We sell pool gear online, and the thing customers keep asking for is a robotic pool cleaner with no cable in the water. I'd like you to design one for home pools up to 10 × 5 m and 2 m deep. It has to scrub and vacuum the floor and walls on its own, moving at least 13 m³/h of water and holding at least 3 litres of debris. It runs 1.5 hours on a 25.2 V battery at 75 W, and it's full again within 8 hours. It must charge from the contactless head we already have: 60 mm across, 97 mm over its wings, two magnets 69 mm apart. IP68, and happy with chlorine and sun.

Everything goes out by parcel, so keep it within 500 × 460 × 300 mm and under 9 kg, and assume the carton gets dropped from 60 cm. People will haul it out by hand or with a hook on a pole while it's still full of water, so whatever they grab must take 160 N. Emptying it needs no tools, and a standard 12 mm test finger mustn't reach the pump's moving parts while it's open. Returns are what hurt us most. A tired battery shouldn't scrap the whole machine, so our returns bench must be able to swap it with hand tools.

We're planning on 60,000 a year. It'll sell at about €500, which means it has to leave the factory at no more than €140. How it's made, and by whom, is up to you.

---

**What the pool asks for**

A 10 × 5 m floor is 50 m². A brush 262 mm wide moving at 0.19 m/s covers 0.05 m²/s, so one pass takes about 17 minutes. A 1.5 hour run leaves time for overlap and the walls. Running at 75 W for 1.5 h takes 113 Wh.

Other loads come from handling. The robot weighs about 80 N dry, so 160 N on the handle allows for some 8 kg of trapped water.

**A hull that floods**

A dry hull of about 296 × 297 × 120 mm displaces some 10 litres. Under the 9 kg limit it would float. So the hull fills with water, and only two housings stay dry: one for the battery and charging, one for the motors. Two foam floats and a 12 mm square steel bar trim the robot to an estimated 0.5 kg in water.

Separate housings also suit returns. A sealed M12 connector joins them, so either can be replaced without opening the other.

**Motors ahead of the filter**

Stacking the filter basket on the motor box saves length. With the same parts it needs 17 mm of floor, 58 of box, 146 of basket and 86 of duct and lid: 307 mm, over the height limit. I put the motor box ahead of the basket instead.

Water enters a 150 × 22 mm floor slot, passes a duckbill valve into the basket, leaves through four mesh panels and reaches the impeller above the motor box. A duct under the lid carries it rearward and out through a grille. The jet pushes the robot against the surface.

**One motor for two tracks**

Wheels would need a further drive to the rear axle. Tracks provide it, with a long footprint.

Two traction motors would steer freely, but they add a gearmotor, a pair of shaft seals and a motor bridge. The €140 target decides for one. Its 12-tooth pinion drives a 52-tooth ring inside the right front wheel. A second pinion in that ring turns the brush, whose 10 mm hexagonal steel shaft carries the drive across to the left wheel through a face ratchet.

Forward, both tracks drive. In reverse the left track rolls back until a second ratchet reaches its post, at most 244° of wheel turn or about 270 mm, plus up to 45° for its teeth to catch. It then holds, and the robot pivots on it. A gyroscope ends the turn.

The gearmotor gives 1.5 N m at 125 rpm. That is 1.5 × 52/12 = 6.5 N m at the wheels, against 5 N m that I allow for track flexing, brush and grit, still to be tested. At the 2.4 N m current limit the brush shaft sees about 12 MPa, taken as a 10 mm round. Brush tips move at 0.43 m/s, about twice the travel speed.

**Moving 15 m³/h**

The impeller is 70 mm across with a 33 mm pitch. At 2,700 rpm it advances 1.49 m/s, while 15 m³/h through its annulus needs 1.23 m/s. I estimate 0.18 N m including seals; the motor is rated at 0.21. Its face is bedded on the housing cover, which the pumped water cools. Bars with gaps under 9 mm guard the pump's inlet and outlet.

A fully blocked filter at 5 kPa would put about 45 MPa into the long panels' upright bars if these were 3 mm deep and their ends free to turn, too much for polypropylene. They are 6 mm deep, reaching out through the basket's windows, and see about 12 MPa.

**Keeping water out**

Each motor shaft passes two lip seals packed with grease. The gearbox pilot, both seals and the nose of the drive bush share one stepped bore. The motor box's mounting holes are 5.4 mm for 4.2 mm screws, so the box floats until that bush has lined it up with the side frame.

Both housings close on a 3 mm cord in a groove 2.35 mm deep, a 22 % squeeze. The charging coil lies 8 mm behind the rear panel's face, between two magnets at the head's 69 mm pitch.

**Battery and charging**

Seven 21700 cells give 25.2 V and 126 Wh. The charger supplies 0.9 A, so 5 Ah takes about 5.6 hours plus the final taper.

**Materials and tooling at 60,000 a year**

This volume pays for injection moulds. Most walls are 2.5 mm with draft, and slides form the side holes.

- Outer shells are ASA for sunlight; the lid is polycarbonate.
- Side frames and motor box are glass-filled PBT.
- Wheels and pinions are acetal on polyethylene bearings, which don't swell in water.
- Tracks are TPU, stretched on without a tensioner.
- Valve, flaps and intake seal are EPDM.

The brush is 19 identical soft rings on a sawn extrusion, which avoids a 262 mm long blade mould. Both front wheels come from one mould, as do both idlers. Motors, cells, coil, shaft seals and connectors are bought.

**Assembly and the returns bench**

1. Build and close both housings.
2. Fit floor flaps, ballast and the rear assembly to the chassis.
3. Add the right frame, brush and left frame.
4. Lower in the motor unit, push the drive bush home, then tighten the unit. Add the drive pinion and join the cable.
5. Drop in the basket and screw on the top from below.
6. Fit wheels, tracks and hub discs.

For a battery, the bench lifts out the basket, removes the tracks, front wheels, pinions and side frames, unplugs the cable, draws off the rear assembly and opens the tub's 15 screws. This is slow; I accept it for a rear without exposed screws.

**Check against the brief**

- Size: met, 441 × 410 × 266 mm over tracks, hub caps and lid, within 500 × 460 × 300 mm. If that is the carton's limit, 17 mm is left above and below for board and padding, which the drop test must prove enough.
- Mass under 9 kg: 8.1 kg by budget; to be weighed.
- Flow of 13 m³/h: designed for 15, but for just 13 with the pump slowed under heavy traction load; to be tested at both speeds.
- Debris: met, about 3.3 litres against 3, after the panels' and inlet's share.
- Coverage of a 10 × 5 m floor: there is time for it, as one pass without turns takes 17 of the 90 minutes. That it reaches every part isn't shown; navigation is to be worked out and tested.
- Walls: missed so far, and my least certain claim. Through some 62 cm² of open grille the jet leaves at 0.67 m/s and pushes with 4.2 kg/s × 0.67 = 2.8 N, while the robot weighs 5 N in water. Friction on the jet's push alone won't hold it, so it depends on suction below and fine trim. Before release the floats must grow, by some 0.1 litre per newton, until the tracks' grip, measured on wet tile and liner with the pump slowed, carries the weight that is left; this takes room under the shell, which has still to be found, and load off the tracks on the floor. The model still has the smaller floats.
- 25.2 V: met, 7 × 3.6 V.
- 75 W and 1.5 h: to be tested. 126/75 gives 1.7 h, but charging stops at 4.1 V per cell. The pump takes about 62 W, leaving traction an average of 13 W; the full 5 N m would exceed that. Under such load the driver board slows the pump to 13/15 of its speed, which frees some 16 W and moves 13 m³/h only if full speed really gives 15, but cuts the jet's push to 2.8 × (13/15)² = 2.1 N on walls too.
- Charging within 8 h, and fit to the head: 5.6 h plus taper; to be tested.
- IP68 at 2 m, chlorine and sun: to be tested.
- Handle at 160 N: the 2.5 mm seats under its two screw heads see 80 N/(π × 8 × 2.5) = 1.3 MPa in shear. The grip, a pole's hook in it, a one-sided pull and the latch, which a hand may grab instead, are to be tested.
- 60 cm drop: to be tested. The soft tracks lead at both ends, but the hub caps are outermost at the sides.
- Tool-free emptying: met; lid, basket and basket floor open by hand.
- Test finger: its 12 mm body can't pass the gaps of under 9 mm, but its tapered tip enters them. Whether the tip misses the impeller is to be tried; if it touches, the bars must stand closer.
- Battery swap: met with hand tools, though slowly.
- €140: not costed; parts, moulds and labour must be priced before release. One traction motor, shared wheel moulds and repeated brush rings serve it.

Other weak spots: it pivots one way only, and only after rolling back. At 126 Wh the battery exceeds the 100 Wh limit for simplified lithium shipping, so parcels travel as declared dangerous goods. This stays open: your parcel carrier must be asked whether it takes them, and at what price.

design.py (build123d, millimetres) builds the pieces and their assembly, and ends with product, the parts list, where each made piece names the folder of its shop programs. Part 1 of 4:

FILE: design.py
"""Cordless tracked pool cleaner. The brush end is +Y, the charging panel -Y, the drive on the right (+X)."""

import math
from bisect import bisect
from functools import cache

from build123d import *


# Mouldings in general
WALL = 2.5
RIB = 1.6
DRAFT = 1.0
FINE_DRAFT = 0.6  # bores, teeth and ribs
SEAM_GAP = 0.6
LEAD_IN = 0.5
# Thread-forming screws: (pilot, clearance hole, boss)
ST29, ST35, ST42 = (2.3, 3.3, 6.4), (2.75, 3.9, 7.5), (3.3, 4.6, 9.0)

# Tracks and wheels
TRACK_MODULE, TRACK_TEETH, WHEEL_TEETH, IDLER_TEETH = 3, 104, 42, 22
TRACK_X0, TRACK_X1, TRACK_BAND, TREAD, TRACK_TOOTH = 166, 204, 4, 2, 3.5
WHEEL_R, IDLER_R = TRACK_MODULE * WHEEL_TEETH / 2, TRACK_MODULE * IDLER_TEETH / 2
WHEELBASE = 336.6
FRONT_AXLE = (153, WHEEL_R + TRACK_BAND / 2 + TREAD)
REAR_AXLE = (FRONT_AXLE[0] - WHEELBASE, IDLER_R + TRACK_BAND / 2 + TREAD)
WHEEL_X0, WHEEL_WEB_X, WHEEL_X1 = 166.2, 184, 201
AXLE_D, SLEEVE_D, SLEEVE_X0, SLEEVE_X1, AXLE_X1, RUN_PLAY = 22, 28, 164, 194, 190, 0.25
WHEEL_WINDOW, IDLER_WINDOW = (23, 46, 22), (18.6, 22.8, 7)
# Ring gear and pinions
GEAR_MODULE, RING_TEETH, PINION_TEETH, GEAR_SHIFT, BACKLASH = 2, 52, 12, 0.35, 0.35
GEAR_CENTRES = GEAR_MODULE * (RING_TEETH - PINION_TEETH) / 2
DRIVE_ANGLE, BRUSH_ANGLE = 150, -62
DRIVE_AXIS, BRUSH_AXIS = [(FRONT_AXLE[0] + GEAR_CENTRES * math.cos(math.radians(a)), FRONT_AXLE[1] + GEAR_CENTRES * math.sin(math.radians(a))) for a in (DRIVE_ANGLE, BRUSH_ANGLE)]
PINION_X0, SHAFT_END_X, PINION_TEETH_X, PINION_X1, PINION_HUB_D = 133.8, 145.5, 165.6, 180, 16
DRIVE_PINION_X0 = 128.6
BUSH_D, BUSH_X0, BUSH_X1, BUSH_KEY = 20.5, 152, 163, (2.4, 3, 4)  # the key's depth across, width and length
# Steering, by two face ratchets on the left. Forward, the freewheel drives the left track and the robot runs straight. In reverse only the right track is driven:
# the left one rolls along for about 270 mm while the backstop turns to its second post, is then held, and the robot pivots on it until the gyroscope reads the new heading.
DOG_X, DOG_D, DOG_TEETH, DOG_LIFT, JOURNAL_D, JOURNAL_X, JOURNAL_L = (141, 147), 18, 6, 1.6, 9.6, 168.3, 20.3
BACKSTOP_X, BACKSTOP_R, BACKSTOP_TEETH, BACKSTOP_LIFT, BACKSTOP_LUG = (178.5, 182), (17.3, 22.8), 8, 2, (34, 9)  # the lug's reach and width
POST_D, POST_R, POST_SPREAD = 12, 31, 38  # the backstop's posts stand so many degrees to each side of the pinion
# Brush
BRUSH_R, BRUSH_LENGTH, BRUSH_RINGS, BRUSH_FINS, BRUSH_SLIT, FIN_START = 32.8, 262.2, 19, 12, 1.2, 18  # the soft blades reach 1.1 past the floor, and bend
BRUSH_CORE_D, BRUSH_HEX, CORE_PLAY, SHAFT_TIP = 34, 10, 0.2, 9
RING_PITCH = BRUSH_LENGTH / BRUSH_RINGS
# Side frames
FRAME_X, FRAME_T, GUARD_R, GUARD_X0, GUARD_X, ARM_R, ARM_X0, RAIL_Z = 156.5, 3.5, 57, 153, 164.6, 31.5, 148.6, (14, 66)
FRAME_SCREWS, FRAME_SEAT_X = [(-66, 42), (6, 42), (108, 51), (136, 99)], 157.5  # the chassis's bosses end there, in sockets of the frame
HOOD_SCREWS = [(-140, 52), (-118, 27)]

# Chassis
FLOOR_Z, HULL_X, HULL_REAR, HULL_FRONT, HULL_REAR_R, HULL_FRONT_R, HULL_DRAFT = 14, 148, -113, 184, 25, 42, 1.2
HULL_WALL, TUNNEL_R = 3.5, 36  # the tunnel lies over the brush
BAND_H, COVE_H, HULL_RIB_PITCH, HULL_RIB_END = 6, 24, 7.5, -25
VENT_COUNT, VENT_Y, FLOAT_Z = 13, (-134, -122), (154, 176)
INTAKE = (150, 22, -8)  # length, width, place along Y
DRAIN_X, DRAIN_Y, DRAIN_SLOTS, DRAIN_PITCH = 52, (-84, -54), 8, 10
FLAP_SCREW_Y, FLAP_SCREW_PITCH, FLAP_T, FLAP_HOLE = -46, 32, 1, 5.6
FLAP_GRIP, STRIP_T = 0.85, 2  # the strip squeezes the flap by 15 %
BALLAST, BALLAST_AT, BALLAST_PITCH, BALLAST_HOLE = (220, 12), (0, -102.5, 28.5), 160, 4.5  # length and side of the square bar
NOSE_FLOAT_Z = (126, 172.2, 201.2)  # foot, top, and top of the right wing
LIFT_SPRINGS = [(-84, -30), (84, -30)]
SHELL_SCREWS = [(s * x, y, seat) for s in (-1, 1) for x, y, seat in ((166, -80, 158), (172, 20, 144))]
HANDLE_SCREWS = [(-137.5, 153), (137.5, 153)]  # a driver reaches them past the ends of the brush
# The seam between chassis and shell, seen from the side
SEAM = [(-175, 176), (-60, 151), (10, 137), (60, 134), (110, 139), (160, 144), (215, 145)]

# Shell, handle and lid, from the middle of the rear round to the middle of the front:
# lower edge x, y; foot of lid and deck x, y; width of the ridge; its height; lean of the lid's side; edge of the lid's flat x, y
STATIONS = [
    (0, -162, 0, -129.5, 9, 0.6, 0.14, 0, -115),
    (62, -160, 56, -127, 9, 0.6, 0.2, 19, -114),
    (110, -152, 99, -121, 8, 0.6, 0.34, 33, -110),
    (143, -137, 125, -109, 7, 0.6, 0.46, 41, -101),
    (163, -116, 138, -92, 7, 0.6, 0.54, 45, -87),
    (174, -86, 144, -68, 8, 0.6, 0.6, 46, -68),
    (181, -44, 148, -36, 9, 0.6, 0.62, 45, -44),
    (184, 9, 151, 9, 9, 0.6, 0.62, 42, -20),
    (182, 64, 153, 60, 10, 1, 0.62, 39, -4),
    (177, 111, 153, 104, 11, 4, 0.6, 36, 5),
    (167, 147, 148, 130, 15, 11, 0.5, 32, 10),
    (148, 174, 133, 143.5, 23, 21, 0.34, 27, 13),
    (116, 190, 106, 151.5, 31, 33, 0.22, 20, 15),
    (64, 198, 60, 157, 36, 42, 0.15, 11, 16),
    (0, 200, 0, 159, 36.5, 45, 0.15, 0, 16.5),
]
RIM_Z, RIM_FALL = 208.5, 0.135  # the plane on which lid and deck sit: its height at Y = 0, its fall toward the front
LIP_H, LEDGE = 8, 6
HANDLE_FOOT_Z, HANDLE_END_Y, GRIP_Z, HANDLE_VENT = 175, (62, 74), 207, (57, 171.5)
# Top of lid and deck: y, then the heights at these x
CROWN_X = (0, 47, 90, 135, 175)
CROWN = [(-140, 246, 243, 240, 237, 233), (-90, 251, 248, 242, 236, 230), (-40, 257, 253, 244, 234, 225), (10, 260, 255, 242, 227, 215), (60, 246, 243, 232, 219, 207), (115, 224, 222, 217, 208, 198), (175, 201, 200, 198, 194, 188)]
PLATEAU_Z, PLATEAU_TILT = 264, 7  # the flat that holds the grille
SHOULDER = 6
LID_EDGE = [(175, 48, 0), (118, 73, 150), (58, 84, 7)]
LATCH_REAR, LATCH_FRONT = [(53.3, 100.5, 1), (0, 105, 400)], [(45.5, 126.5, 7), (0, 129, 400)]
DECK_FLANGE_Z, FINGER_NOTCH, NOTCH_BACK = 201.5, (38, 206.5), 111
DECK_BEVEL = (2.2, 0.8)  # width and depth of the step along the edge beside lid and latch
DECK_SCREWS = [(-131, 57), (131, 57)]
NOSE_SCREWS, NOSE_SEAT_Z = [(-104, 140), (104, 140)], (185, 191)  # hold the deck's front from below, so that a pull on the latch's bar is borne on both sides of it
CAP_AT, CAP_D, CAP_Z, DECK_SLOT = (-124, 106), 33, 210, (-95, 107)
SCOOP, SCOOP_Z, SCOOP_DRAFT = [(86, 230, 0), (86, 156, 20), (66, 126, 22)], 208, 17
SCOOP_SETBACK = 6.5  # of its lip between the side walls
SCOOP_SCREWS = [(-40, 172), (40, 172)]
# Grille, in the plateau's plane
GRILLE = [(0, -125.5, 300), (37, -123, 15), (43.5, -75, 200), (32, -9.5, 16), (0, -6.5, 180)]
SLAT_FIRST, SLAT_PITCH, SLATS, GRILLE_PEGS = -22, 9.4, 10, [(-17.5, 4), (17.5, 4)]
# Under the lid
PANEL_Z, LID_POST_Z = 180.3, 227
LID_POSTS = [(x, y) for x in (-69, 69) for y in (14, -54)]
DUCT_X, DUCT_FRONT, DUCT_END, OUTLET_Z, DUCT_GAP = 51, 67.2, -67.2, 213.2, 0.15
COLLAR_X, COLLAR_Y, TONGUE_Y = 52.6, (53, 71), 64.5  # the duct's collar drops over the pump's guide; the inner panel ends behind it
DUCT_SCREWS, DEFLECTOR_SCREWS = [(-30, -50), (30, -50)], [(-22, -80), (22, -80)]
LID_HINGE, HINGE_X, HINGE_PIN, LID_OPEN = (-135.5, 210), 52, (4, 20), 100
HINGE_ARM_PITCH, HINGE_STOP, SADDLE_SCREW_Y, SADDLE_H = 13, 12, 7, 8  # stop and screw lie so far ahead of the pin
LATCH_PIVOT, LATCH_ARM_X, LATCH_PIN, LATCH_LIFT, CATCH_Z = (89, 222), 29, (3, 20), 20, 211.5
LATCH_SPRING_Y = 97.5

BASKET = [(112, 50, 16), (-112, 50, 16), (-102, -88, 16), (102, -88, 16)]
BASKET_Z0, BASKET_Z1, BASKET_DRAFT = 34, 180, 3
WINDOW_Z, WINDOW_H, LONG_WINDOW, SHORT_WINDOW = 101, 100, 156, 88
BAIL_PIVOT, BAIL_X, BAIL_REACH, BAIL_TAIL, BAIL_H, BAIL_T, BAIL_PIN = (-19, 173.5), 116, 71, 21, 13, 4, (4, 16)
DOOR_HINGE, DOOR_LUG_X, DOOR_PIN, NECK_H = (-86, 38.5), 74, (3, 10), 24

# Motor unit
BOX_X, BOX_Y, BOX_Z0, BOX_Z1, BOX_WALL = 114, (71, 150), 64, 118, 4
BOX_SCREWS = [(x, y) for x in (-100, -50, 0, 50, 100) for y in (BOX_Y[0] - 7, BOX_Y[1] + 7)] + [(s * (BOX_X + 7), 100) for s in (-1, 1)]
BOX_EARS = [(-130, 84), (130, 84), (-75, 164), (75, 164)]
CORD, GROOVE = 3, (3.9, 2.35)  # O-ring cord; its groove's width and depth
GEARBOX, GEARBOX_X, DRIVE_MOTOR_X, MOTOR_SHAFT_D, SHAFT_FLAT = 36, (73, 105), 31, 8, 3
GEARBOX_PILOT, GEARBOX_HOLES = 14, [(-13, 0), (13, 0)]
BRACKET_T, BRACKET_R, BRACKET_FOOT, BRACKET_LEG, BRACKET_RISE, BRACKET_SPAN, BRACKET_BACK = 1.5, 1.5, (53, 14), (36, 12), 20, 46, 15  # foot and leg: width, and length beyond their holes
BRACKET_HOLE, GEARBOX_HOLE, BRACKET_CORNER = 4.4, 3.4, 3  # the bracket floats on its screws and only takes the torque
SEAL = (16, 5)  # rotary shaft seal 8 x 16 x 5
DRIVE_SEAL_X, DRIVE_BOSS_X, EAR_HOLE = 113, 126.5, 5.4  # one core pin forms the seats of the gearbox's pilot, the seals and the drive bush's nose; the box's ears float until that bush is in
PUMP_AT, PUMP_D, PUMP_Z0, PUMP_Z1, PUMP_HOLES = (0, 107), 57, 69, BOX_Z1, 47.14  # NEMA 23 face
PUMP_SHAFT_Z, IMPELLER_D, IMPELLER_Z, BLADES, THROAT_Z = 150, 70, (138, 156), 4, 160
IMPELLER_PITCH, BLADE_SPAN, HUB_Z = 33, 76, (134, 157)  # 15 m3/h against 5 kPa at 2700 rpm take 0.11 N m, the blades' drag 0.045 and the seals 0.025
FOIL = (0.8, 1.9, 2.3, 2.4, 2.2, 1.9, 1.6, 1.2, 0.8)  # a blade's thickness from nose to tail
THROAT_FEET, THROAT_FOOT_Z = [(x, PUMP_AT[1] + y) for x in (-57, 57) for y in (-26, 26)], 132
GUIDE_SCREWS, GUIDE_X, GUIDE_REAR = [(-57, PUMP_AT[1]), (57, PUMP_AT[1])], 50, 69
GUARD_BARS, GUARD_PITCH, GUARD_Z, INLET_BARS = 9, 9.4, 178, 24  # across the guide's outlet, and round the throat's inlet
GUIDE_ROOF = [(60, 219, 0), (85, 204, 40), (104, 197, 40), (130, 180, 30), (152, 155, 0)]
BOX_GLAND = (-86, 112)
SUPPLY_PLUG, DRIVE_PLUG, PUMP_PLUG, HALL_PLUG = (-28, -10), (8, 26), (27, -13), (27, 10)  # on the driver board
DRIVER_AT, DRIVER_SIZE, DRIVER_HOLES = (-72, 110, 77.5), (70, 64), [(x, y) for x in (-30, 30) for y in (-27, 27)]

# Rear housing. PANEL_PLANE lies on the panel's face, level with the button
PANEL_TILT = 12
PANEL_PLANE = Plane((0, -201.5, 95), (1, 0, 0), (0, -math.cos(math.radians(PANEL_TILT)), math.sin(math.radians(PANEL_TILT))))
PANEL_SIDE = [(-181.5, 150, 0), (-194.5, 128, 12), (-217.5, 19.7, 29.5), (-170, -1.5, 0)]
PANEL = [(146, 6, 0), (146, 69, 6), (83, 141, 22)]
PANEL_NOTCH = [(124, 2, 0), (73, 58, 14)]
PANEL_SCREWS = [(s * x, z) for s in (-1, 1) for x, z in ((134, 44), (52, 134.5))]
BUTTON_AT, BUTTON_D, STATUS_AT, GAUGE_AT, COIL_AT, MAGNET_PITCH = (-70, 0), 26, (-70, 20), (-27, 0), (52, 0), 69
STATUS_WINDOW, GAUGE_WINDOW, GAUGE_PITCH = (7, 3.6), (25, 6), 7.7
MAGNETS = [(COIL_AT[0] + s * MAGNET_PITCH / 2, 0) for s in (-1, 1)]
# The sealed tub behind the panel
TUB = [(104, -61, 20), (104, 18, 12), (90, 34, 12)]
TUB_FLOOR, TUB_RIM, TUB_BACK, BOARD_Z = -5.6, -50, -66, -17
TUB_LUG, TUB_COVER_T = (7.5, 18), 4  # how far the screws stand off the outline, and their lugs' width at the flange
TUB_SCREWS = [*((x, TUB[0][1] - TUB_LUG[0]) for x in (-72, -24, 24, 72)), *((k * 41, TUB[2][1] + TUB_LUG[0]) for k in range(-2, 3)),
              *((s * x, y) for s in (-1, 1) for x, y in ((TUB[0][0] + TUB_LUG[0], 11), (TUB[0][0] + TUB_LUG[0], -20), (105, -58.7)))]
TUB_EARS, TUB_EAR_Z, TUB_EAR_T = [(x, y) for x in (-118, 118) for y in (-40, 0)], -45.5, 3
BOARD = [(-99, -34), (-3, -34), (-3, 30), (-87, 30), (-99, 17)]
BOARD_HOLES = [(-89, 11), (-23, 23), (-70, -23), (-23, -23)]
CARRIER_SCREWS = [(COIL_AT[0] + x, y) for x in (-25, 25) for y in (-24, 24)]
COIL_D, COIL_BORE, COIL_TURNS = 48, 22, 11
CELL_D, CELL_L, CELLS, PACK_AT = 21, 70, 7, (0, -14, -50.5)
PACK_L = CELLS * (CELL_D + 0.4) + 1
PACK_SCREWS = [(x, PACK_AT[1] + y) for x in (-82, 82) for y in (-23, 23)]
TUB_GLAND = (-88, -14)
BATTERY_PLUG, MOTOR_PLUG, PLUG_PITCH = (-50, 12), (-88, -12), 3.96  # side-entry sockets on the back of the main board; JST VH
COIL_PLUG, SENSOR_PLUG = (-13, -12), (-10, 17)  # likewise, at its edge; JST XH and PH
SENSOR_AT, SENSOR_D = (12, 17), 12  # the piezo disc that hears the rattle
BOOT_BORE, BOOT_GROOVE, SWITCH_H = 8, (5.3, 6.9, 3.7), 5  # the groove's radii and depth
CABLE_D, CABLE_HOLE, CABLE_HOLE_D, CABLE_X, CABLE_CLIPS = 6, (-88, 61), 18, -130, (-48, -4)
CONNECTOR_D, CONNECTOR_L, CONNECTOR_Y = 15, 40, sum(CABLE_CLIPS) / 2  # each half of the M12 connector

PLAN, SIDE, BACK = Plane.XY, Plane.YZ, Plane.XZ
PLATEAU = Plane((0, 0, PLATEAU_Z), (1, 0, 0), (0, -math.sin(math.radians(PLATEAU_TILT)), math.cos(math.radians(PLATEAU_TILT))))
RIM = Plane((0, 0, RIM_Z), (1, 0, 0), (0, RIM_FALL, 1))
CUT, KEEP = Mode.SUBTRACT, Mode.INTERSECT


# ---------------------------------------------------------------- sketches and features

def slope(degrees):
    return math.tan(math.radians(degrees))


def polar(r, degrees, z=0):
    return Vector(r * math.cos(math.radians(degrees)), r * math.sin(math.radians(degrees)), z)


def both(half):
    """An outline from its right half."""
    return [*half, *((-p[0], *p[1:]) for p in reversed(half) if p[0])]


def box(x0, x1, y0, y1, r=0):
    return [(x0, y0, r), (x1, y0, r), (x1, y1, r), (x0, y1, r)]


def oblong(at, w, h, r=0):
    return box(at[0] - w / 2, at[0] + w / 2, at[1] - h / 2, at[1] + h / 2, r)


def outline(corners, inset=0, z=0):
    """A closed wire through corners (x, y) or (x, y, radius), moved inward by inset."""
    points = [Vector(c[0], c[1], z) for c in corners]
    hand = math.copysign(1, sum(a.cross(b).Z for a, b in zip(points, points[1:] + points[:1])))
    bends = []
    for k, (corner, p) in enumerate(zip(corners, points)):
        a, b = (p - points[k - 1]).normalized(), (points[(k + 1) % len(points)] - p).normalized()
        turn = math.atan2(a.cross(b).Z, a.dot(b))
        p += Vector(-a.Y - b.Y, a.X + b.X) * (hand * inset / (1 + a.dot(b)))
        if len(corner) > 2 and corner[2]:
            r = max(corner[2] - inset * hand * math.copysign(1, turn), 0.3)
            reach = r * math.tan(abs(turn) / 2)
            bends.append((p - a * reach, p + (b - a).normalized() * r * (1 / math.cos(turn / 2) - 1), p + b * reach))
        else:
            bends.append((p,))
    edges = []
    for bend, following in zip(bends, bends[1:] + bends[:1]):
        edges += [Edge.make_three_point_arc(*bend)] if len(bend) == 3 else []
        edges.append(Edge.make_line(bend[-1], following[0]))
    return Wire(edges)


def prism(corners, z0, z1, draft=DRAFT, inset=0, on=PLAN):
    """The outline at z0, drawn to z1 and narrowing by the draft (a negative draft widens it)."""
    if not draft:
        return on * Solid.extrude(Face(outline(corners, inset, z0)), (0, 0, z1 - z0))
    return on * Solid.make_loft([outline(corners, inset, z0), outline(corners, inset + abs(z1 - z0) * slope(draft), z1)], ruled=True)


def cone(at, d, z0, z1, draft=DRAFT, on=PLAN):
    """A round post of diameter d at z0, narrowing toward z1."""
    base, h = Plane((at[0], at[1], z0), (1, 0, 0), (0, 0, z1 - z0)), abs(z1 - z0)
    return on * (Solid.make_cone(d / 2, d / 2 - h * slope(draft), h, base) if draft else Solid.make_cylinder(d / 2, h, base))


def turned(profile, at=(0, 0), on=PLAN, arc=360):
    """The half section (radius, z) revolved about an axis through at."""
    return on * (Pos(at[0], at[1]) * Solid.revolve(Face(Plane.XZ * outline(profile)), arc, Axis.Z))


def bore(at, d, mouth, end, on=PLAN):
    """A cored hole with a lead-in at its mouth."""
    way, r = math.copysign(1, end - mouth), d / 2
    return turned([(0, mouth - way * 0.1), (r + LEAD_IN + 0.1, mouth - way * 0.1), (r, mouth + way * LEAD_IN), (r - abs(end - mouth) * slope(0.5), end), (0, end)], at, on)


def pad(corners, z0, z1, draft=DRAFT, inset=0, on=PLAN):
    add(prism(corners, z0, z1, draft, inset, on))


def pocket(corners, z0, z1, draft=DRAFT, inset=0, on=PLAN):
    add(prism(corners, z0, z1, draft, inset, on), mode=CUT)


def bosses(places, d, top, foot, on=PLAN, draft=DRAFT):
    """Bosses of diameter d at their free end."""
    add([cone(p, d, top, foot, -draft, on) for p in places])


def holes(places, d, z0, z1, on=PLAN, draft=0):
    add([cone(p, d, z0, z1, draft, on) for p in places], mode=CUT)


def pilots(places, screw, mouth, end, on=PLAN):
    add([bore(p, screw[0], mouth, end, on) for p in places], mode=CUT)


def wells(places, screw, d, top, foot, back, on=PLAN):
    """Hollow posts from foot to top, open at back, in which a screw's head bears on the end wall."""
    way = math.copysign(1, top - foot)
    bosses(places, d + 2 * 2.2, top, foot, on)
    holes(places, d, top - way * WALL, back, on, -DRAFT)
    holes(places, screw[1], top + way * 0.1, top - way * (WALL + 0.1), on)


def towers(places, screw, d, top, foot, back, depth=13, on=PLAN, draft=1.5):
    """Tall screw bosses, cored out from the back."""
    way = math.copysign(1, top - foot)
    bosses(places, d, top, foot, on, draft)
    pilots(places, screw, top, top - way * depth, on)
    holes(places, d - 4, top - way * (depth + 2), back, on, -draft)


def around(shape, count, start=0):
    return [Rot(0, 0, start + 360 * k / count) * shape for k in range(count)]


def below(plane, z=0):
    """All that lies under that level of the plane."""
    return prism(oblong((0, 0), 900, 900), z, z - 400, 0, on=plane)


def path(segments, place):
    """A closed wire of lines and Bezier curves; each segment lists the points after its start."""
    edges, start = [], place(*segments[-1][-1])
    for segment in segments:
        points = [start, *(place(*p) for p in segment)]
        edges.append(Edge.make_line(*points) if len(points) == 2 else Edge.make_bezier(*points))
        start = points[-1]
    return Wire(edges)


def fin(side, foot, out, thickness):
    """An upright rib through foot with that side view (distance along out, height); thickness is a function of the height."""
    return Solid.make_loft([path(side, lambda u, z: Vector(foot.X, foot.Y, z) + out * u + Vector(-out.Y, out.X) * (hand * thickness(z) / 2)) for hand in (-1, 1)], ruled=True)


def backward(start, segments):
    """The same run of segments from its other end: its new start, and the segments."""
    starts = [start, *(s[-1] for s in segments)]
    return starts[-1], [[*s[-2::-1], p] for s, p in zip(segments[::-1], starts[-2::-1])]


# ---------------------------------------------------------------- the skin

def bezier(points, t):
    return points[0] if len(points) == 1 else bezier([a + (b - a) * t for a, b in zip(points, points[1:])], t)


def traced(start, segments, place):
    """A run of lines and Bezier curves, as points on each of them."""
    curves = []
    for segment in segments:
        points, steps = [place(*p) for p in (start, *segment)], (1, 4, 10)[len(segment) - 1]
        curves.append([bezier(points, k / steps) for k in range(steps + 1)])
        start = segment[-1]
    return curves


def ring(profiles):
    """A solid round the whole robot, from a profile at each place of its right half. A profile that doesn't close is capped flat at both ends."""
    bands = [[plan_curve(points) for points in zip(*curve)] for curve in zip(*profiles)]
    faces = [face for wires in bands for face in Shell.make_loft(wires, ruled=len(wires) == 2).faces()]
    caps = [Face(bands[0][0]), Face(bands[-1][-1])] if profiles[0][0][0] != profiles[0][-1][-1] else []
    return Solid(Shell(faces + caps)).fix()


def through(knots, values, t):
    """The value at t on the cubic through the four nearest knots."""
    first = min(max(bisect(knots, t) - 2, 0), len(knots) - 4)
    near = range(first, first + 4)
    return sum(values[i] * math.prod((t - knots[j]) / (knots[i] - knots[j]) for j in near if j != i) for i in near)


@cache
def stations():
    """STATIONS with a faired row between each two."""
    flip = lambda r: (-r[0], r[1], -r[2], *r[3:7], -r[7], r[8])
    rows, out = [flip(STATIONS[1]), *STATIONS, flip(STATIONS[-2])], []
    for a, b, c, d in zip(rows, rows[1:], rows[2:], rows[3:]):
        out += [b, tuple((9 * (q + r) - p - s) / 16 for p, q, r, s in zip(a, b, c, d))]
    return out + [STATIONS[-1]]


def rim_z(y):
    return RIM_Z - RIM_FALL * y


def seam_z(y):
    return through(*zip(*SEAM), y)


def under_seam(lift=0):
    """All that lies below the seam between chassis and shell."""
    line = Edge.make_spline([Vector(y, seam_z(y)) for y in range(SEAM[0][0], SEAM[-1][0] + 1, 30)])
    corners = [SEAM[-1], (300, SEAM[-1][1]), (300, -100), (-300, -100), (-300, SEAM[0][1]), SEAM[0]]
    side = Face(Wire([line, *(Edge.make_line(a, b) for a, b in zip(corners, corners[1:]))]))
    return Pos(-300, 0, lift) * Solid.extrude(SIDE * side, (600, 0, 0))


def shell_line(row, inset):
    """The shell's face at one station, from below the seam over the ridge to the lid's foot: start, segments, and where (u, z) lies."""
    lip, foot, ridge, rise = Vector(row[0], row[1]), Vector(row[2], row[3]), row[4], max(row[5], 0.6)
    out, reach, seam = (lip - foot).normalized(), (lip - foot).length, seam_z(row[1])
    rim = lambda u: rim_z(foot.Y + out.Y * u)
    step = 0.16 * (reach - ridge)
    waist = Vector(reach - step - inset * 1.03, seam + LIP_H + step + 1 - inset * 0.3)
    neck = Vector(ridge - inset * 1.05, rim(ridge) - 3 - inset * 0.45)
    belly = Vector(waist.X + 0.3 * (neck.X - waist.X), (waist.Y + neck.Y) / 2)
    top = Vector(ridge * 0.48, rim(ridge * 0.48) + rise - inset)
    lead = neck + (neck - belly) * (0.8 * (top.Y - neck.Y) / (neck.Y - belly.Y))
    lead.X = max(min(lead.X, neck.X - 0.04 * (lead.Y - neck.Y)), top.X + 0.62 * (neck.X - top.X))
    end = Vector(inset, rim(inset) - inset)
    curve = lambda *points: [(p.X, p.Y) for p in points]
    return (reach + 0.3 - inset, seam - 6), [
        [(reach - inset, seam + LIP_H - inset * 0.3)], curve(waist), curve(belly, neck),
        curve(lead, top + Vector(0.55 * (neck.X - top.X), 0), top),
        curve(top - Vector(0.7 * (top.X - end.X), 0), end + Vector(0.1 * (top.X - end.X), 0.8 * (top.Y - end.Y)), end),
    ], lambda u, z: foot + out * u + Vector(0, 0, z), rim


@cache
def shell_skin():
    """The wall of shell and handle, with the ledge on which lid and deck rest."""
    def profile(row):
        start, outer, place, rim = shell_line(row, 0)
        inner_end, inner = backward(*shell_line(row, WALL)[:2])
        return traced(start, [*outer, [(-LEDGE, rim(-LEDGE))], [(0.1 - LEDGE, rim(-LEDGE) - WALL)], [inner_end], *inner, [start]], place)
    return ring([profile(row) for row in stations()])


@cache
def shell_fill(inset):
    """What lies under the shell's wall, from that depth in it."""
    def profile(row):
        start, line, place, rim = shell_line(row, inset)
        return traced(start, [*line, [(-LEDGE / 2, rim(-LEDGE / 2) - inset)], [(-14, rim(-14) - 30)], [(-14, start[1])], [start]], place)
    return ring([profile(row) for row in stations()])


def plan_curve(points):
    """A closed smooth wire from the points of its right half."""
    ends = [Vector(2 * points[1].X, 0, 0) * 0.5, Vector(-2 * points[-2].X, 0, 0) * 0.5]
    right = Edge.make_spline(points, ends, parameters=list(range(len(points))), scale=False)
    return Wire([right, right.mirror(Plane.YZ)])


def crown_z(p):
    return through([row[0] for row in CROWN], [through((-CROWN_X[1], *CROWN_X), (row[2], *row[1:]), p.X) for row in CROWN], p.Y)


@cache
def dome(inset=0):
    """Lid and deck as one solid, or the room that lies inset under their skin: a leaning side, a round shoulder, and a top that sweeps up to the flat."""
    def profile(row):
        foot, lean, flat, drop = Vector(row[2], row[3]), row[6], Vector(row[7], row[8]), 1.05 * inset
        inward, shoulder, h = (foot - Vector(row[0], row[1])).normalized(), SHOULDER - 0.6 * inset, 15
        lifted = lambda p, z: Vector(p.X, p.Y, z)
        side = lambda h: [lifted(p, rim_z(p.Y) + h) for p in [foot + inward * (SEAM_GAP + lean * h + inset * math.hypot(1, lean))]][0]
        for _ in range(4):
            h += crown_z(side(h)) - drop - side(h).Z
        edge, hump = side(h) + inward * shoulder, PLATEAU_Z + flat.Y * slope(PLATEAU_TILT) - crown_z(flat)
        top = [lifted(p, crown_z(p) + hump * (k / 6) ** 5 - drop) for k in range(7) for p in [edge + (flat - edge) * (k / 6)]]
        wall_top = side(h - shoulder / math.hypot(1, lean))
        return [[side(-4), wall_top], [bezier([wall_top, side(h), top[0]], t) for t in (0, 0.5, 1)], top]
    return ring([profile(row) for row in stations()])


# ---------------------------------------------------------------- chassis

HULL = both([(HULL_X, HULL_REAR, HULL_REAR_R), (HULL_X, HULL_FRONT, HULL_FRONT_R)])
INTAKE_SLOT = oblong((0, INTAKE[2]), INTAKE[0], INTAKE[1], 6)
DRAINS = [(s * DRAIN_X + (k - (DRAIN_SLOTS - 1) / 2) * DRAIN_PITCH, sum(DRAIN_Y) / 2) for s in (-1, 1) for k in range(DRAIN_SLOTS)]
FLAP, FLAP_HOLES = box(-44, 44, DRAIN_Y[0] - 5, FLAP_SCREW_Y + 6, 4), [(k * FLAP_SCREW_PITCH, FLAP_SCREW_Y) for k in (-1, 0, 1)]
FLAP_SCREWS = [(s * DRAIN_X + x, y) for s in (-1, 1) for x, y in FLAP_HOLES]
BALLAST_SCREWS = [(s * BALLAST_PITCH / 2, BALLAST_AT[1]) for s in (-1, 1)]
HINGE_ARMS = [s * HINGE_X + k * HINGE_ARM_PITCH / 2 for s in (-1, 1) for k in (-1, 1)]
SADDLE_SCREWS = [(s * HINGE_X, LID_HINGE[0] + SADDLE_SCREW_Y) for s in (-1, 1)]
HANDLE_BOSS_Z = 184
DOOR_Z = BASKET_Z0 - WALL
SEAL_CUFF, SEAL_LIP = (2.1, 4.2, DOOR_Z - 5.5), (5.5, 6.6, DOOR_Z + 0.4)  # the intake seal's inside and outside, from the slot's edge, and their height


def hull_growth(z):
    return (z - FLOOR_Z) * slope(HULL_DRAFT)


@cache
def hull(inset=0):
    """The chassis's tub, with the tunnel over the brush."""
    y, z = BRUSH_AXIS
    body = prism(HULL, FLOOR_Z + inset, 200, -HULL_DRAFT, inset)
    body = body.fillet(8 - inset, body.edges().group_by(Axis.Z)[0])
    return body.cut(prism([(y - TUNNEL_R - 3, -10), (y - TUNNEL_R + 1, z + TUNNEL_R, TUNNEL_R - 1), (240, z + TUNNEL_R + 1), (240, -10)], -200, 200, 0, -inset, SIDE)).solid()


HULL_SIDE = HULL_X + hull_growth(125)  # where the cove starts


@cache
def lip_points():
    return plan_curve([Vector(*row[:2]) for row in stations()]).edges().sort_by(Axis.X)[-1].positions([k / 400 for k in range(401)])


def hull_run(offset):
    """Round the tub's right half at that offset: the lengths of rear, corner, side, corner and front."""
    bend = lambda r: (r + HULL_SIDE - HULL_X + offset) * math.pi / 2
    return HULL_X - HULL_REAR_R, bend(HULL_REAR_R), HULL_FRONT - HULL_REAR - HULL_FRONT_R - HULL_REAR_R, bend(HULL_FRONT_R), HULL_X - HULL_FRONT_R


def round_hull(s, offset=0):
    """The place on the tub's wall so far round from the middle of the rear: its foot, the way out, and the point of the seam that lies that way."""
    runs = hull_run(offset)
    rear, first, side, second, front = [min(max(s - sum(runs[:k]), 0), run) for k, run in enumerate(runs)]
    r = HULL_FRONT_R if second else HULL_REAR_R
    centre = Vector(HULL_X - r - front, HULL_FRONT - r) if second else Vector(rear, HULL_REAR + r + side)
    out = polar(1, 90 * (first / runs[1] + second / runs[3] - 1))
    foot, across = centre + out * (r + HULL_SIDE - HULL_X), Vector(-out.Y, out.X)
    a, b = min(((a, b) for a, b in zip(lip_points(), lip_points()[1:]) if (a - foot).dot(out) > 0), key=lambda pair: abs((pair[0] + pair[1] - foot * 2).dot(across)))
    return foot, out, a + (b - a) * ((foot - a).dot(across) / (b - a).dot(across))


def cove_line(reach, seam, inset):
    """Start, control point and end of the cove that carries the tub's wall out to the seam."""
    band = seam - BAND_H
    return (-2 - inset, band - COVE_H), (0.12 * reach - inset, band - 0.2 * COVE_H + inset * 0.8), (reach - 0.2 - inset, band + inset)


@cache
def cove(inset=0):
    """The chassis's upper part as a solid: the cove, and the band above it, which runs on past the seam."""
    def profile(s):
        foot, out, lip = round_hull(s, 8)
        start, bend, end = cove_line((lip - foot).length, seam_z(lip.Y), inset)
        return traced((start[0] - 3, 90), [[start], [bend, end], [(end[0] + (215 - end[1]) * slope(0.7), 215)]], lambda u, z: foot + out * u + Vector(0, 0, z))
    return ring([profile(sum(hull_run(8)) * k / 40) for k in range(41)])


def hood_top(x):
    """The height of the hood where it meets the chassis."""
    (x0, z0, _), (x1, z1, _) = PANEL[1:]
    return min(z1 + 3.5, z0 + 5 + (x0 - x) * (z1 - z0) / (x0 - x1))


def hull_ribs():
    """The upright ribs round the rear half, on the right side."""
    ribs = []
    for k in range(int((sum(hull_run(0)[:2]) + HULL_RIB_END - HULL_REAR - HULL_REAR_R) / HULL_RIB_PITCH)):
        foot, out, lip = round_hull((k + 0.5) * HULL_RIB_PITCH)
        start, bend, end = cove_line((lip - foot).length, seam_z(lip.Y), 0)
        low = min(max(hood_top(foot.X) + 4, RAIL_Z[1] + 10), start[1] + 5)
        side = [[(2.4, max(start[1], low + 1) + 2)], [(bend[0] + 3.5, bend[1] - 2), (end[0] - 2.2, end[1] - 2)], [(end[0] - 2, end[1] + 1.5)], [(-6, end[1] + 1.5)], [(-6, low - 2)], [(hull_growth(low) + HULL_X - HULL_SIDE + 1.2, low + 1)]]
        ribs.append(fin(side, foot, out, lambda z: 1.4 + 2 * (z - low) * slope(FINE_DRAFT)))
    return ribs


def vent_slots():
    return [prism(oblong(((k - (VENT_COUNT - 1) / 2) * HULL_RIB_PITCH, sum(VENT_Y) / 2), 3.4, VENT_Y[1] - VENT_Y[0]), 172, 146, FINE_DRAFT) for k in range(VENT_COUNT)]


def wall_pins():
    """The holes through the chassis's walls, by the way in which their pins draw."""
    right = [bore(p, ST42[0], FRAME_SEAT_X, HULL_X - 5, SIDE) for p in FRAME_SCREWS]
    return {"+X": [*right, cone(DRIVE_AXIS, BUSH_D + 0.6, HULL_X - 5, 200, 0, SIDE)], "-X": [p.mirror(Plane.YZ) for p in right], "-Y": [cone(CABLE_HOLE, CABLE_HOLE_D, -HULL_REAR - 5, 180, 0, BACK)]}


def make_chassis():
    floor, roof = FLOOR_Z + HULL_WALL, BRUSH_AXIS[1] + TUNNEL_R
    with BuildPart() as chassis:
        add([hull(), cove()])
        add(under_seam(), mode=KEEP)
        split(bisect_by=Plane.YZ)
        add(hull_ribs())
        add([hull(HULL_WALL), cove(HULL_WALL)], mode=CUT)
        mirror(about=Plane.YZ)
        # Seats for the shell
        posts = [cone(p, 13, p[2] + 1.5, 115, -DRAFT) for p in SHELL_SCREWS]
        add([post.intersect(cove(HULL_WALL / 2)).solid() for post in posts])
        add([part for *p, z in SHELL_SCREWS for part in (cone(p, 8.8, z - WALL, 110, -DRAFT), cone(p, ST42[2] - 0.6, z, z + 3, -DRAFT), cone(p, ST42[1], z - 3, z + 1, 0))], mode=CUT)
        # Posts for the handle and the motor unit
        add([cone(p, 13, HANDLE_BOSS_Z, BRUSH_AXIS[1], -DRAFT).intersect(hull(HULL_WALL / 2)).solid() for p in HANDLE_SCREWS])
        add([part for p in HANDLE_SCREWS for part in (cone(p, 8.6, HANDLE_BOSS_Z - WALL, BRUSH_AXIS[1], -DRAFT), cone(p, ST42[1], HANDLE_BOSS_Z + 1, HANDLE_BOSS_Z - 3, 0))], mode=CUT)
        towers(BOX_EARS[:2], ST42, 11, BOX_Z1 - 3, FLOOR_Z + 1, FLOOR_Z - 1)
        towers(BOX_EARS[2:], ST42, 11, BOX_Z1 - 3, roof + 0.8, roof - 4)
        # Intake collar, drain slots, posts for flaps, ballast and springs, and the basket's guides
        pad(INTAKE_SLOT, floor - 1, BASKET_Z0 + 2, inset=-WALL)
        pocket(INTAKE_SLOT, FLOOR_Z - 1, BASKET_Z0 + 3, inset=-0.2)
        add([prism(oblong(p, 6, DRAIN_Y[1] - DRAIN_Y[0], 2), floor + 1, FLOOR_Z - 1) for p in DRAINS], mode=CUT)
        grip = LIFT_SPRING["outer"] / 2 - LIFT_SPRING["wire"] + 0.23  # the spring's end coil is spread over the post's foot
        spring_post = [(0, floor - 1), (grip, floor - 1), (grip, floor + 1.4), (grip - 0.6, floor + 2.6), (grip - 0.8, floor + 8), (0, floor + 8)]
        add([*(cone(p, ST29[2], FLOOR_Z + 9.4, floor - 1, -DRAFT) for p in FLAP_SCREWS), *(cone(p, ST42[2], BALLAST_AT[2], floor - 1, -DRAFT) for p in BALLAST_SCREWS),
             *(turned(spring_post, p) for p in LIFT_SPRINGS), *basket_guides()])
        add([*(bore(p, ST29[0], FLOOR_Z, FLOOR_Z + 7.6) for p in FLAP_SCREWS), *(bore(p, ST42[0], BALLAST_AT[2], floor) for p in BALLAST_SCREWS),
             *(cone(p, 7.4, floor + 8 - WALL, FLOOR_Z - 1, -DRAFT) for p in LIFT_SPRINGS)], mode=CUT)
        # Gussets, with barbed notches for the cable's connector on the left, and ribs under the motor unit
        x, z, r = -CABLE_X, CABLE_HOLE[1], CONNECTOR_D / 2
        notch = [(x + u, z + h) for u, h in both([(r + 0.6, 7), (r - 0.4, 4.6), (r - 0.2, 3), (r - 0.3, -r)])]
        gusset = [[p] for p in ((HULL_X - 2, floor - 1), (HULL_X - 1, z + 18), (x + r + 3, z + 7), *notch, (x - r - 3.5, z + 7), (x - 16, floor - 1))]
        add([fin(gusset, Vector(0, v), Vector(s, 0), lambda h: 2.6 - 2 * (h - floor) * slope(FINE_DRAFT)) for s in (-1, 1) for v in CABLE_CLIPS])
        add([prism(box(x - 1.2, x + 1.2, 62, BRUSH_AXIS[0] - TUNNEL_R - 4), floor - 1, floor + 14, FINE_DRAFT) for x in range(-100, 101, 40)])
        # Bosses that locate the side frames and take their screws from outside, and the holes through the walls
        seats = [cone(p, ST42[2], FRAME_SEAT_X, HULL_X - 0.5, -DRAFT, SIDE) for p in FRAME_SCREWS]
        add(seats + [s.mirror(Plane.YZ) for s in seats])
        add([pin for pins in wall_pins().values() for pin in pins] + vent_slots(), mode=CUT)
    return chassis.part


def basket_guides():
    """Fins on the floor that lead the basket in and stop it."""
    fins, foot = [], FLOOR_Z + HULL_WALL - 1
    for wall, places in zip(basket_walls(), ((-45, 45), (-45, 45), (-30, 30), (-30, 30))):
        for x in places:
            at = wall.from_local_coords((x, (BASKET_Z0 - WINDOW_Z) / math.cos(math.radians(BASKET_DRAFT)), 0))
            out = Vector(wall.z_dir.X, wall.z_dir.Y).normalized()
            side = [[(13, foot)], [(5, 54)], [(3.4, 54)], [(1.3, 44)], [(0.6, DOOR_Z - 0.5)], [(-4, DOOR_Z - 0.5)], [(-4.5, foot)]]
            fins.append(fin(side, at, out, lambda z: 2.2 - 2 * (z - foot) * slope(FINE_DRAFT)))
    return fins


def make_drain_flap():
    """Hangs open when the robot is lifted out, and is sucked shut by the pump."""
    with BuildPart() as flap:
        pad(FLAP, 0, FLAP_T, 0)
        holes(FLAP_HOLES, FLAP_HOLE, -1, 2)
    return flap.part


def make_flap_strip():
    """Clamps a drain flap."""
    with BuildPart() as strip:
        pad(oblong((0, FLAP_SCREW_Y), 2 * FLAP_SCREW_PITCH + 20, 10, 3), -FLAP_GRIP - STRIP_T, -FLAP_GRIP)
        bosses(FLAP_HOLES, FLAP_HOLE - 0.2, 0, -FLAP_GRIP - 1)
        holes(FLAP_HOLES, ST29[1], 1, -4)
    return strip.part


def intake_sleeve(levels):
    """The intake's outline, so far outside it at each height."""
    return Solid.make_loft([outline(INTAKE_SLOT, -out, z) for out, z in levels], ruled=True)


def make_intake_seal():
    """A cuff stretched over the intake's collar. Its lip bears on the basket's floor, so that no water passes by the filter."""
    foot, (grip, back, waist), (inner, outer, top) = FLOOR_Z + HULL_WALL, SEAL_CUFF, SEAL_LIP
    with BuildPart() as seal:
        add(intake_sleeve([(back - 0.2, foot), (back, waist + 0.5), (outer, top)]))
        add(intake_sleeve([(grip + 0.2, foot), (grip, waist), (inner, top)]), mode=CUT)
    return seal.part


# Trim: with floats and ballast the robot weighs about 0.5 kg in water, and its centre of buoyancy lies above its centre of mass.

def make_ballast():
    with BuildPart() as bar:
        pad(oblong((0, 0), *BALLAST), 0, BALLAST[1], 0)
        holes([(x, 0) for x, _ in BALLAST_SCREWS], BALLAST_HOLE, -1, BALLAST[1] + 1)
    return bar.part


def make_nose_float():
    """Bears the motors' weight in water. It lies on the motor unit, round the pump and between the handle's posts, and the shell and deck hold it down."""
    foot, top, wing = NOSE_FLOAT_Z
    with BuildPart() as block:
        nose = [(145, 142.5, 4), (127.5, 142.5, 8), (127.5, 175, 6), (112, 181, 20)]
        pad([(68, 72, 4), (145, 72, 6), *both(nose), (-145, 102, 6), (-102, 102, 6), (-102, 126, 6), (-68, 126, 4), (-68, 148.2, 6), (68, 148.2, 6)], foot, top)
        pad(box(71, 138, 73.5, 120, 6), top - 1, wing)
        add([prism(oblong((x, y + 7), 14, 28, 6), top + 1, HANDLE_FOOT_Z - 18) for x, y in SCOOP_SCREWS], mode=CUT)
    return block.part


def make_tail_float():
    """Closes the vents from within."""
    with BuildPart() as block:
        pad(box(-48, 48, -145.5, -119.5, 3), *FLOAT_Z, 1.5)
        add(cove(HULL_WALL + 0.1), mode=KEEP)
    return block.part


POSTS = [tuple(Vector(*FRONT_AXLE) + polar(POST_R, BRUSH_ANGLE + s * POST_SPREAD))[:2] for s in (-1, 1)]

def make_side_frame(drive):
    """Carries both axles and the gears' bushes; its dished disc guards the ring gear. Built for the right side, along +X."""
    plate, gears = FRAME_X + FRAME_T, [BRUSH_AXIS, DRIVE_AXIS][:1 + drive]
    rail, root = box(REAR_AXLE[0], FRONT_AXLE[0], *RAIL_Z), lambda p: GUARD_X0 + 2.3 if math.dist(p, FRONT_AXLE) < GUARD_R else FRAME_X
    guard = lambda inset, rim: turned([(0, GUARD_X0 + inset), (GUARD_R - 16, GUARD_X0 + inset, 40 - inset), (GUARD_R - inset, FRAME_X + 0.8 * inset), rim, (0, rim[1])], FRONT_AXLE, SIDE)
    with BuildPart() as frame:
        pad(rail, FRAME_X, plate + 2, on=SIDE)
        pocket(rail, plate, plate + 3, -DRAFT, 2.2, SIDE)
        add([guard(0, (GUARD_R - 0.15, GUARD_X)), cone(REAR_AXLE, 2 * ARM_R, FRAME_X, GUARD_X, on=SIDE)])
        add([guard(WALL, (GUARD_R - WALL + 0.15, GUARD_X + 1)), cone(REAR_AXLE, 2 * (ARM_R - WALL), plate, GUARD_X + 1, -DRAFT, SIDE)], mode=CUT)
        # The barrel and the ledge that close the gap to hood and chassis
        pad(box(REAR_AXLE[0], -97, *RAIL_Z), FRAME_X, ARM_X0, on=SIDE)
        add(cone(REAR_AXLE, 2 * ARM_R, FRAME_X, ARM_X0, on=SIDE))
        pad(box(-100, 95, RAIL_Z[1] - 2.2, RAIL_Z[1]), FRAME_X, HULL_X + hull_growth(RAIL_Z[1]) + 0.5, on=SIDE)
        pocket(box(REAR_AXLE[0], -97, *RAIL_Z), FRAME_X, ARM_X0 - 1, -DRAFT, 2.2, SIDE)
        holes([REAR_AXLE], 2 * ARM_R - 4.4, FRAME_X, ARM_X0 - 1, SIDE, -DRAFT)
        add([prism(box(y - 0.9, y + 0.9, RAIL_Z[0] + 1, RAIL_Z[1] - 1), plate - 1, plate + 1.6, on=SIDE) for y in (-95, -28, 58)])
        # Hollow stub axles
        r, tip = AXLE_D / 2, AXLE_D / 2 - (AXLE_X1 - SLEEVE_X0) * slope(FINE_DRAFT)
        holes([FRONT_AXLE, REAR_AXLE], 24, GUARD_X0 - 1, plate + 1, SIDE)
        add([turned([(11.4, x), (14, x), (13.8, SLEEVE_X0), (r, SLEEVE_X0), (tip, AXLE_X1 - 1), (tip - 0.8, AXLE_X1), (0, AXLE_X1), (0, AXLE_X1 - 13), (4, AXLE_X1 - 13), (4.2, AXLE_X1 - WALL),
                     (tip - WALL, AXLE_X1 - WALL), (r - WALL, SLEEVE_X0 - WALL), (11.2, SLEEVE_X0 - WALL)], axle, SIDE) for axle, x in ((FRONT_AXLE, GUARD_X0), (REAR_AXLE, FRAME_X))])
        pilots([FRONT_AXLE, REAR_AXLE], ST42, AXLE_X1, AXLE_X1 - 11.5, SIDE)
        # Seats of the bushes, and the screw bosses
        add([cone(p, BUSH_D + 5, root(p), x, on=SIDE) for p in gears for x in (BUSH_X0, BUSH_X1)])
        add([bore(p, BUSH_D, BUSH_X1, BUSH_X0 - 0.1, SIDE) for p in gears], mode=CUT)
        add([prism(oblong((y + BUSH_D / 2, z), *BUSH_KEY[:2]), BUSH_X1 + 0.1, BUSH_X1 - BUSH_KEY[2] - 0.3, inset=-0.15, on=SIDE) for y, z in gears], mode=CUT)
        add([cone(p, 13, root(p), plate, on=SIDE) for p in FRAME_SCREWS if root(p) < FRAME_X])
        add([cone(p, ST42[2] + (0.15 if p == FRAME_SCREWS[-1] else 0.6), FRAME_SEAT_X, GUARD_X0 - 1, -2, SIDE) for p in FRAME_SCREWS], mode=CUT)  # the socket beside the gears is the pilot
        holes(FRAME_SCREWS, ST42[1], FRAME_X, plate + 1, SIDE)
        if not drive:  # the backstop's posts and the seat of its spring
            dish, r = GUARD_X0 + WALL, BACKSTOP_SPRING["outer"] / 2 - BACKSTOP_SPRING["wire"] - 0.2
            bosses(POSTS, POST_D, BACKSTOP_X[1], dish - 0.5, SIDE, FINE_DRAFT)
            holes(POSTS, POST_D - 4.4, BACKSTOP_X[1], dish + 0.5, SIDE, FINE_DRAFT)
            add(turned([(r - 1.8, dish - 0.5), (r, dish - 0.5), (r - 0.3, dish + 4), (r - 1.7, dish + 4)], FRONT_AXLE, SIDE))
        holes(HOOD_SCREWS, ST35[1], FRAME_X - 1, plate + 1, SIDE)
        holes(HOOD_SCREWS, 7.4, FRAME_X + WALL, plate + 0.1, SIDE)
    return frame.part


def make_right_frame():
    return make_side_frame(drive=True)


def make_left_frame():
    with BuildPart() as frame:
        add(make_side_frame(drive=False))
        mirror(about=Plane.YZ, mode=Mode.REPLACE)
    return frame.part


# ---------------------------------------------------------------- shell, handle, deck

def handle_room(inset=0):
    """The part of the skin that is the handle."""
    return prism([(HANDLE_END_Y[0] - 19, 260), (HANDLE_END_Y[1], HANDLE_FOOT_Z, 4), (260, HANDLE_FOOT_Z), (260, 260)], -220, 220, 0, inset, SIDE)


def bowl(inset=0):
    """The hollow under the handle; inset 0 is the face that shows."""
    rise = 20 * slope(SCOOP_DRAFT)
    body = prism(both(SCOOP), SCOOP_Z + 20, HANDLE_FOOT_Z + WALL + 0.2 - inset, SCOOP_DRAFT, -rise - inset * 1.05)
    return body.fillet(7 + inset, [e for e in body.edges().group_by(Axis.Z)[0] if e.center().Y < 215])


def under_ridge(solids, inset=WALL / 2):
    """Bosses and ribs, ended within the shell's wall."""
    return [s.intersect(shell_fill(inset)).solid() for s in solids]


def make_shell():
    y, z = LID_HINGE
    with BuildPart() as shell:
        add(shell_skin())
        add(under_ridge([prism(box(-128, 128, 153, 220), HANDLE_FOOT_Z - WALL, HANDLE_FOOT_Z + 1, 0)]))
        add([under_seam(0.1), handle_room()], mode=CUT)
        # Screw bosses
        add(under_ridge([cone(p, ST42[2] - 1, seat, 215, -FINE_DRAFT) for *p, seat in SHELL_SCREWS]))
        add(under_ridge([bore(p, ST42[0], seat, seat + 30) for *p, seat in SHELL_SCREWS], WALL + 0.1), mode=CUT)
        wells(SCOOP_SCREWS, ST35, ST35[2] + 0.6, HANDLE_FOOT_Z - 13, HANDLE_FOOT_Z - 1, HANDLE_FOOT_Z + 1)
        add([prism(box(min(x - s * 7, s * 150), max(x - s * 7, s * 150), v - 7, v + 6, 3), -WALL - 0.4, -0.4, 0, on=RIM) for x, v in DECK_SCREWS for s in [x / abs(x)]])
        add([cone(p, ST35[2], rim_z(p[1]) - 1.6, end) for p in DECK_SCREWS for end in (DECK_FLANGE_Z, DECK_FLANGE_Z - 12)])
        pilots(DECK_SCREWS, ST35, DECK_FLANGE_Z, DECK_FLANGE_Z - 10)
        # Seats for the hinge saddles, ribs at both ends of each pin, and the lid's four stops
        seat, ends = z + HINGE_PIN[0] / 2, [x + k * (HINGE_PIN[1] / 2 + 1.1) for x, _ in SADDLE_SCREWS for k in (-1, 1)]
        add(under_ridge([cone(p, ST35[2], seat, 232, -FINE_DRAFT) for p in SADDLE_SCREWS] + [prism(box(x - 0.7, x + 0.7, -160, y + 3), z - 1.9, 232, -FINE_DRAFT) for x in ends]))
        add(under_ridge([prism(box(x - 0.9, x + 0.9, -160, y + HINGE_STOP), seat, 232, -FINE_DRAFT) for x, _ in SADDLE_SCREWS]
                        + [prism(box(x - 1.2, x + 1.2, y + 5, y + HINGE_STOP), lid_stop_z(HINGE_STOP), 232, -FINE_DRAFT) for x in HINGE_ARMS]))
        pilots(SADDLE_SCREWS, ST35, seat, seat + 9)
    return shell.part


def grip_window():
    """The way through under the grip, which the scoop lines."""
    half = lambda z: SCOOP[0][0] + WALL + 0.4 - (SCOOP_Z - z) * slope(SCOOP_DRAFT)
    return prism(both([(half(HANDLE_FOOT_Z - 4), HANDLE_FOOT_Z - 4, 9), (half(GRIP_Z), GRIP_Z, 0)]), -140, -260, -FINE_DRAFT, on=BACK)


def make_handle():
    with BuildPart() as handle:
        add(shell_skin())
        add(handle_room(0.1), mode=KEEP)
        add(grip_window(), mode=CUT)
        # Ribs and bosses in the grip
        add(under_ridge([prism(box(x - 0.8, x + 0.8, 150, 210), GRIP_Z, 240, -FINE_DRAFT) for x in (-SCOOP[0][0] - 0.8, SCOOP[0][0] + 0.8)]))
        add(under_ridge([prism(box(x - 0.6, x + 0.6, 152, 210), GRIP_Z + 2, 240, -FINE_DRAFT) for x in (-42, -14, 14, 42)] + [cone(p, ST42[2], HANDLE_BOSS_Z, 240, -FINE_DRAFT) for p in HANDLE_SCREWS]))
        add(under_ridge([bore(p, ST42[0], HANDLE_BOSS_Z, HANDLE_BOSS_Z + 28) for p in HANDLE_SCREWS], WALL + 0.1), mode=CUT)
        add([prism(oblong((s * HANDLE_VENT[0], HANDLE_VENT[1]), 8, 3, 1.4), GRIP_Z + 5, 240, 0) for s in (-1, 1)], mode=CUT)
        # Tabs on the ledge for the deck's front screws
        add([prism(box(x - 7, x + 7, y - 5, y + 11, 3), -WALL - 0.4, -0.4, 0, on=RIM) for x, y in NOSE_SCREWS])
        add([cone(p, ST35[2] + 0.6, rim_z(p[1]) - 1.6, end) for p in NOSE_SCREWS for end in NOSE_SEAT_Z])
        holes(NOSE_SCREWS, ST35[1], NOSE_SEAT_Z[0] - 1, NOSE_SEAT_Z[1] + 1)
    return handle.part


def scoop_room(inset=0):
    """What deck, latch and handle leave to the scoop."""
    lip = lambda back, z: plan_curve([place(segments[1][0][0] - back - inset - SCOOP_SETBACK * (row[0] < SCOOP[2][0]), z) for row in stations() for _, segments, place, _ in [shell_line(row, 0)]])
    room = dome(WALL + 0.3 + inset).fuse(prism([(100, 150), (100, 197), (156, 197), (156.5, GRIP_Z - 0.3), (240, GRIP_Z - 0.3), (240, 150)], -120, 120, 0, inset, SIDE))
    return room.intersect(Solid.make_loft([lip(2, 155), lip(2.8, 230)], ruled=True)).solid().cut(prism(box(-52, 52, 110, 137.5), DECK_FLANGE_Z - 0.3 - inset, 240, -DRAFT, -inset))


def make_scoop():
    """The turquoise hollow for the fingers under the handle."""
    with BuildPart() as scoop:
        add(bowl(WALL))
        add(bowl(), mode=CUT)
        add(scoop_room(), mode=KEEP)
        bosses(SCOOP_SCREWS, ST35[2], HANDLE_FOOT_Z - 13 + WALL, HANDLE_FOOT_Z + 1)
        pilots(SCOOP_SCREWS, ST35, HANDLE_FOOT_Z - 13 + WALL, HANDLE_FOOT_Z + 0.5)
    return scoop.part


def deck_plan(inset):
    return prism(both([(175, 220, 0), *LID_EDGE, *LATCH_FRONT]), 180, 262, FINE_DRAFT, inset)


def deck_room(inset):
    return dome(inset).intersect(deck_plan(inset).fuse(below(PLAN, DECK_FLANGE_Z + inset - WALL))).solid()


def cap_recess(grow):
    r = CAP_D / 2 + 1.2 + grow
    return prism(box(-175, CAP_AT[0] + r, CAP_AT[1] - r, CAP_AT[1] + r, r - 0.1), CAP_Z - WALL - grow, 235, -3)


def scoop_opening(inset=0):
    return prism(both(SCOOP), 180, 230, -FINE_DRAFT, 0.6 + inset).cut(latch_plan(-WALL - 0.8 - inset))


def finger_notch(grow=0):
    return prism(box(-FINGER_NOTCH[0], FINGER_NOTCH[0], 120, 141), FINGER_NOTCH[1] - grow, 240, -3, -grow)


def deck_bevel():
    """Breaks the deck's edge beside lid and latch."""
    width, depth = DECK_BEVEL
    return prism(both([(175, 220, 0), *LID_EDGE, *LATCH_FRONT]), 180, 262, FINE_DRAFT, -1).cut(deck_plan(width), dome(depth), prism(box(-60, 60, 122, 240), 170, 270, 0), prism(box(-200, 200, 140, 240), 170, 270, 0))


def make_deck():
    y = LATCH_PIVOT[0]
    with BuildPart() as deck:
        add(dome())
        add(deck_plan(0), mode=KEEP)
        add([deck_room(WALL), below(RIM, 0.05)], mode=CUT)
        # The opening over the scoop; the floor, back wall and finger notch under the latch
        add(scoop_opening(), mode=CUT)
        add(latch_plan(-1.4).intersect(prism(box(-60, 60, NOTCH_BACK, 140), DECK_FLANGE_Z, DECK_FLANGE_Z + WALL, 0)).solid())
        add(latch_plan(-1.4).intersect(prism(box(-60, 60, NOTCH_BACK, NOTCH_BACK + 2.2), DECK_FLANGE_Z + WALL, 230, FINE_DRAFT)).solid().intersect(dome(WALL + 0.25)).solid())  # shuts the notch off from the hull
        add(finger_notch(), mode=CUT)
        add(deck_bevel(), mode=CUT)
        # The cap's seat and the slot beside it
        add(cap_recess(WALL).intersect(dome(WALL / 2)).solid())
        add(cap_recess(0), mode=CUT)
        holes([CAP_AT], CAP_D - 6, CAP_Z - 8, CAP_Z)
        pocket(oblong(DECK_SLOT, 3.2, 10, 1.5), 205, 230, 0)
        add(prism(oblong(DECK_SLOT, 4.8, 11.6, 2.3), 205, 230, -DRAFT).cut(dome(0.6)), mode=CUT)
        # Screw tabs, and the bar that the latch catches under
        tabs = [prism(box(x - 6, x + 6, v - 5.5, v + 18, 4), DECK_FLANGE_Z, DECK_FLANGE_Z + WALL, 0) for x, v in DECK_SCREWS]
        bar = prism([(y - 9, CATCH_Z), (y, CATCH_Z), (y - 0.1, CATCH_Z + 1), (y - 2.2, CATCH_Z + 3.4), (y - 6.4, CATCH_Z + 3.4), (y - 6.5, CATCH_Z + 8), (y - 8.85, CATCH_Z + 8)], -68, 68, 0, on=SIDE)
        add([part.cut(deck_plan(WALL - 0.5)) for part in (*tabs, bar)])
        holes(DECK_SCREWS, ST35[1], DECK_FLANGE_Z - 1, DECK_FLANGE_Z + 4)
        add(under_lid([cone(p, ST35[2], NOSE_SEAT_Z[1], 220, -FINE_DRAFT) for p in NOSE_SCREWS]))
        add([bore(p, ST35[0], NOSE_SEAT_Z[1], 220).intersect(dome(WALL + 0.1)).solid() for p in NOSE_SCREWS], mode=CUT)
    return deck.part


def make_cap():
    """Snaps into the deck."""
    r, neck = CAP_D / 2, (CAP_D - 6) / 2 - 0.1
    with BuildPart() as cap:
        add(turned([(0, 3.2), (r / 2, 3.1, 60), (r - 0.1, 2.5, 1.2), (r, 0), (neck, 0), (neck, -WALL - 0.1), (neck + 0.6, -WALL - 0.1), (neck + 0.6, -WALL - 0.6), (neck - 0.5, -6), (neck - 1.5, -6), (neck - 1.7, 0.6), (0, 0.9)]))
    return cap.part


# ---------------------------------------------------------------- lid

def lid_plan(inset):
    return prism(both([(175, -170, 0), *LID_EDGE, *((x, y - 0.5, r) for x, y, r in LATCH_REAR)]), 180, 270, FINE_DRAFT, inset)


def under_lid(solids):
    return [s.intersect(dome(WALL / 2)).solid() for s in solids]


def in_plan(corners):
    """An outline of the plateau, seen from above."""
    return [(c[0], c[1] * math.cos(math.radians(PLATEAU_TILT)), *c[2:]) for c in corners]


LATCH_LUGS = [s * LATCH_ARM_X + k * 7 for s in (-1, 1) for k in (-1, 1)]
LATCH_SEAT_Z = 224.5


LID_HEEL = [(-100, 0.1), (-200, 1.9)]  # the lid's edge lifts off the shell toward the hinge


def under_lid_edge(lift=0):
    return prism([(200, 100), (200, rim_z(200) + LID_HEEL[0][1] + lift), *((y, rim_z(y) + gap + lift) for y, gap in LID_HEEL), (-200, 100)], -250, 250, 0, on=SIDE)


def grille_opening(inset=0):
    return prism(in_plan(both(GRILLE)), 231, 270, FINE_DRAFT, inset - 0.9)
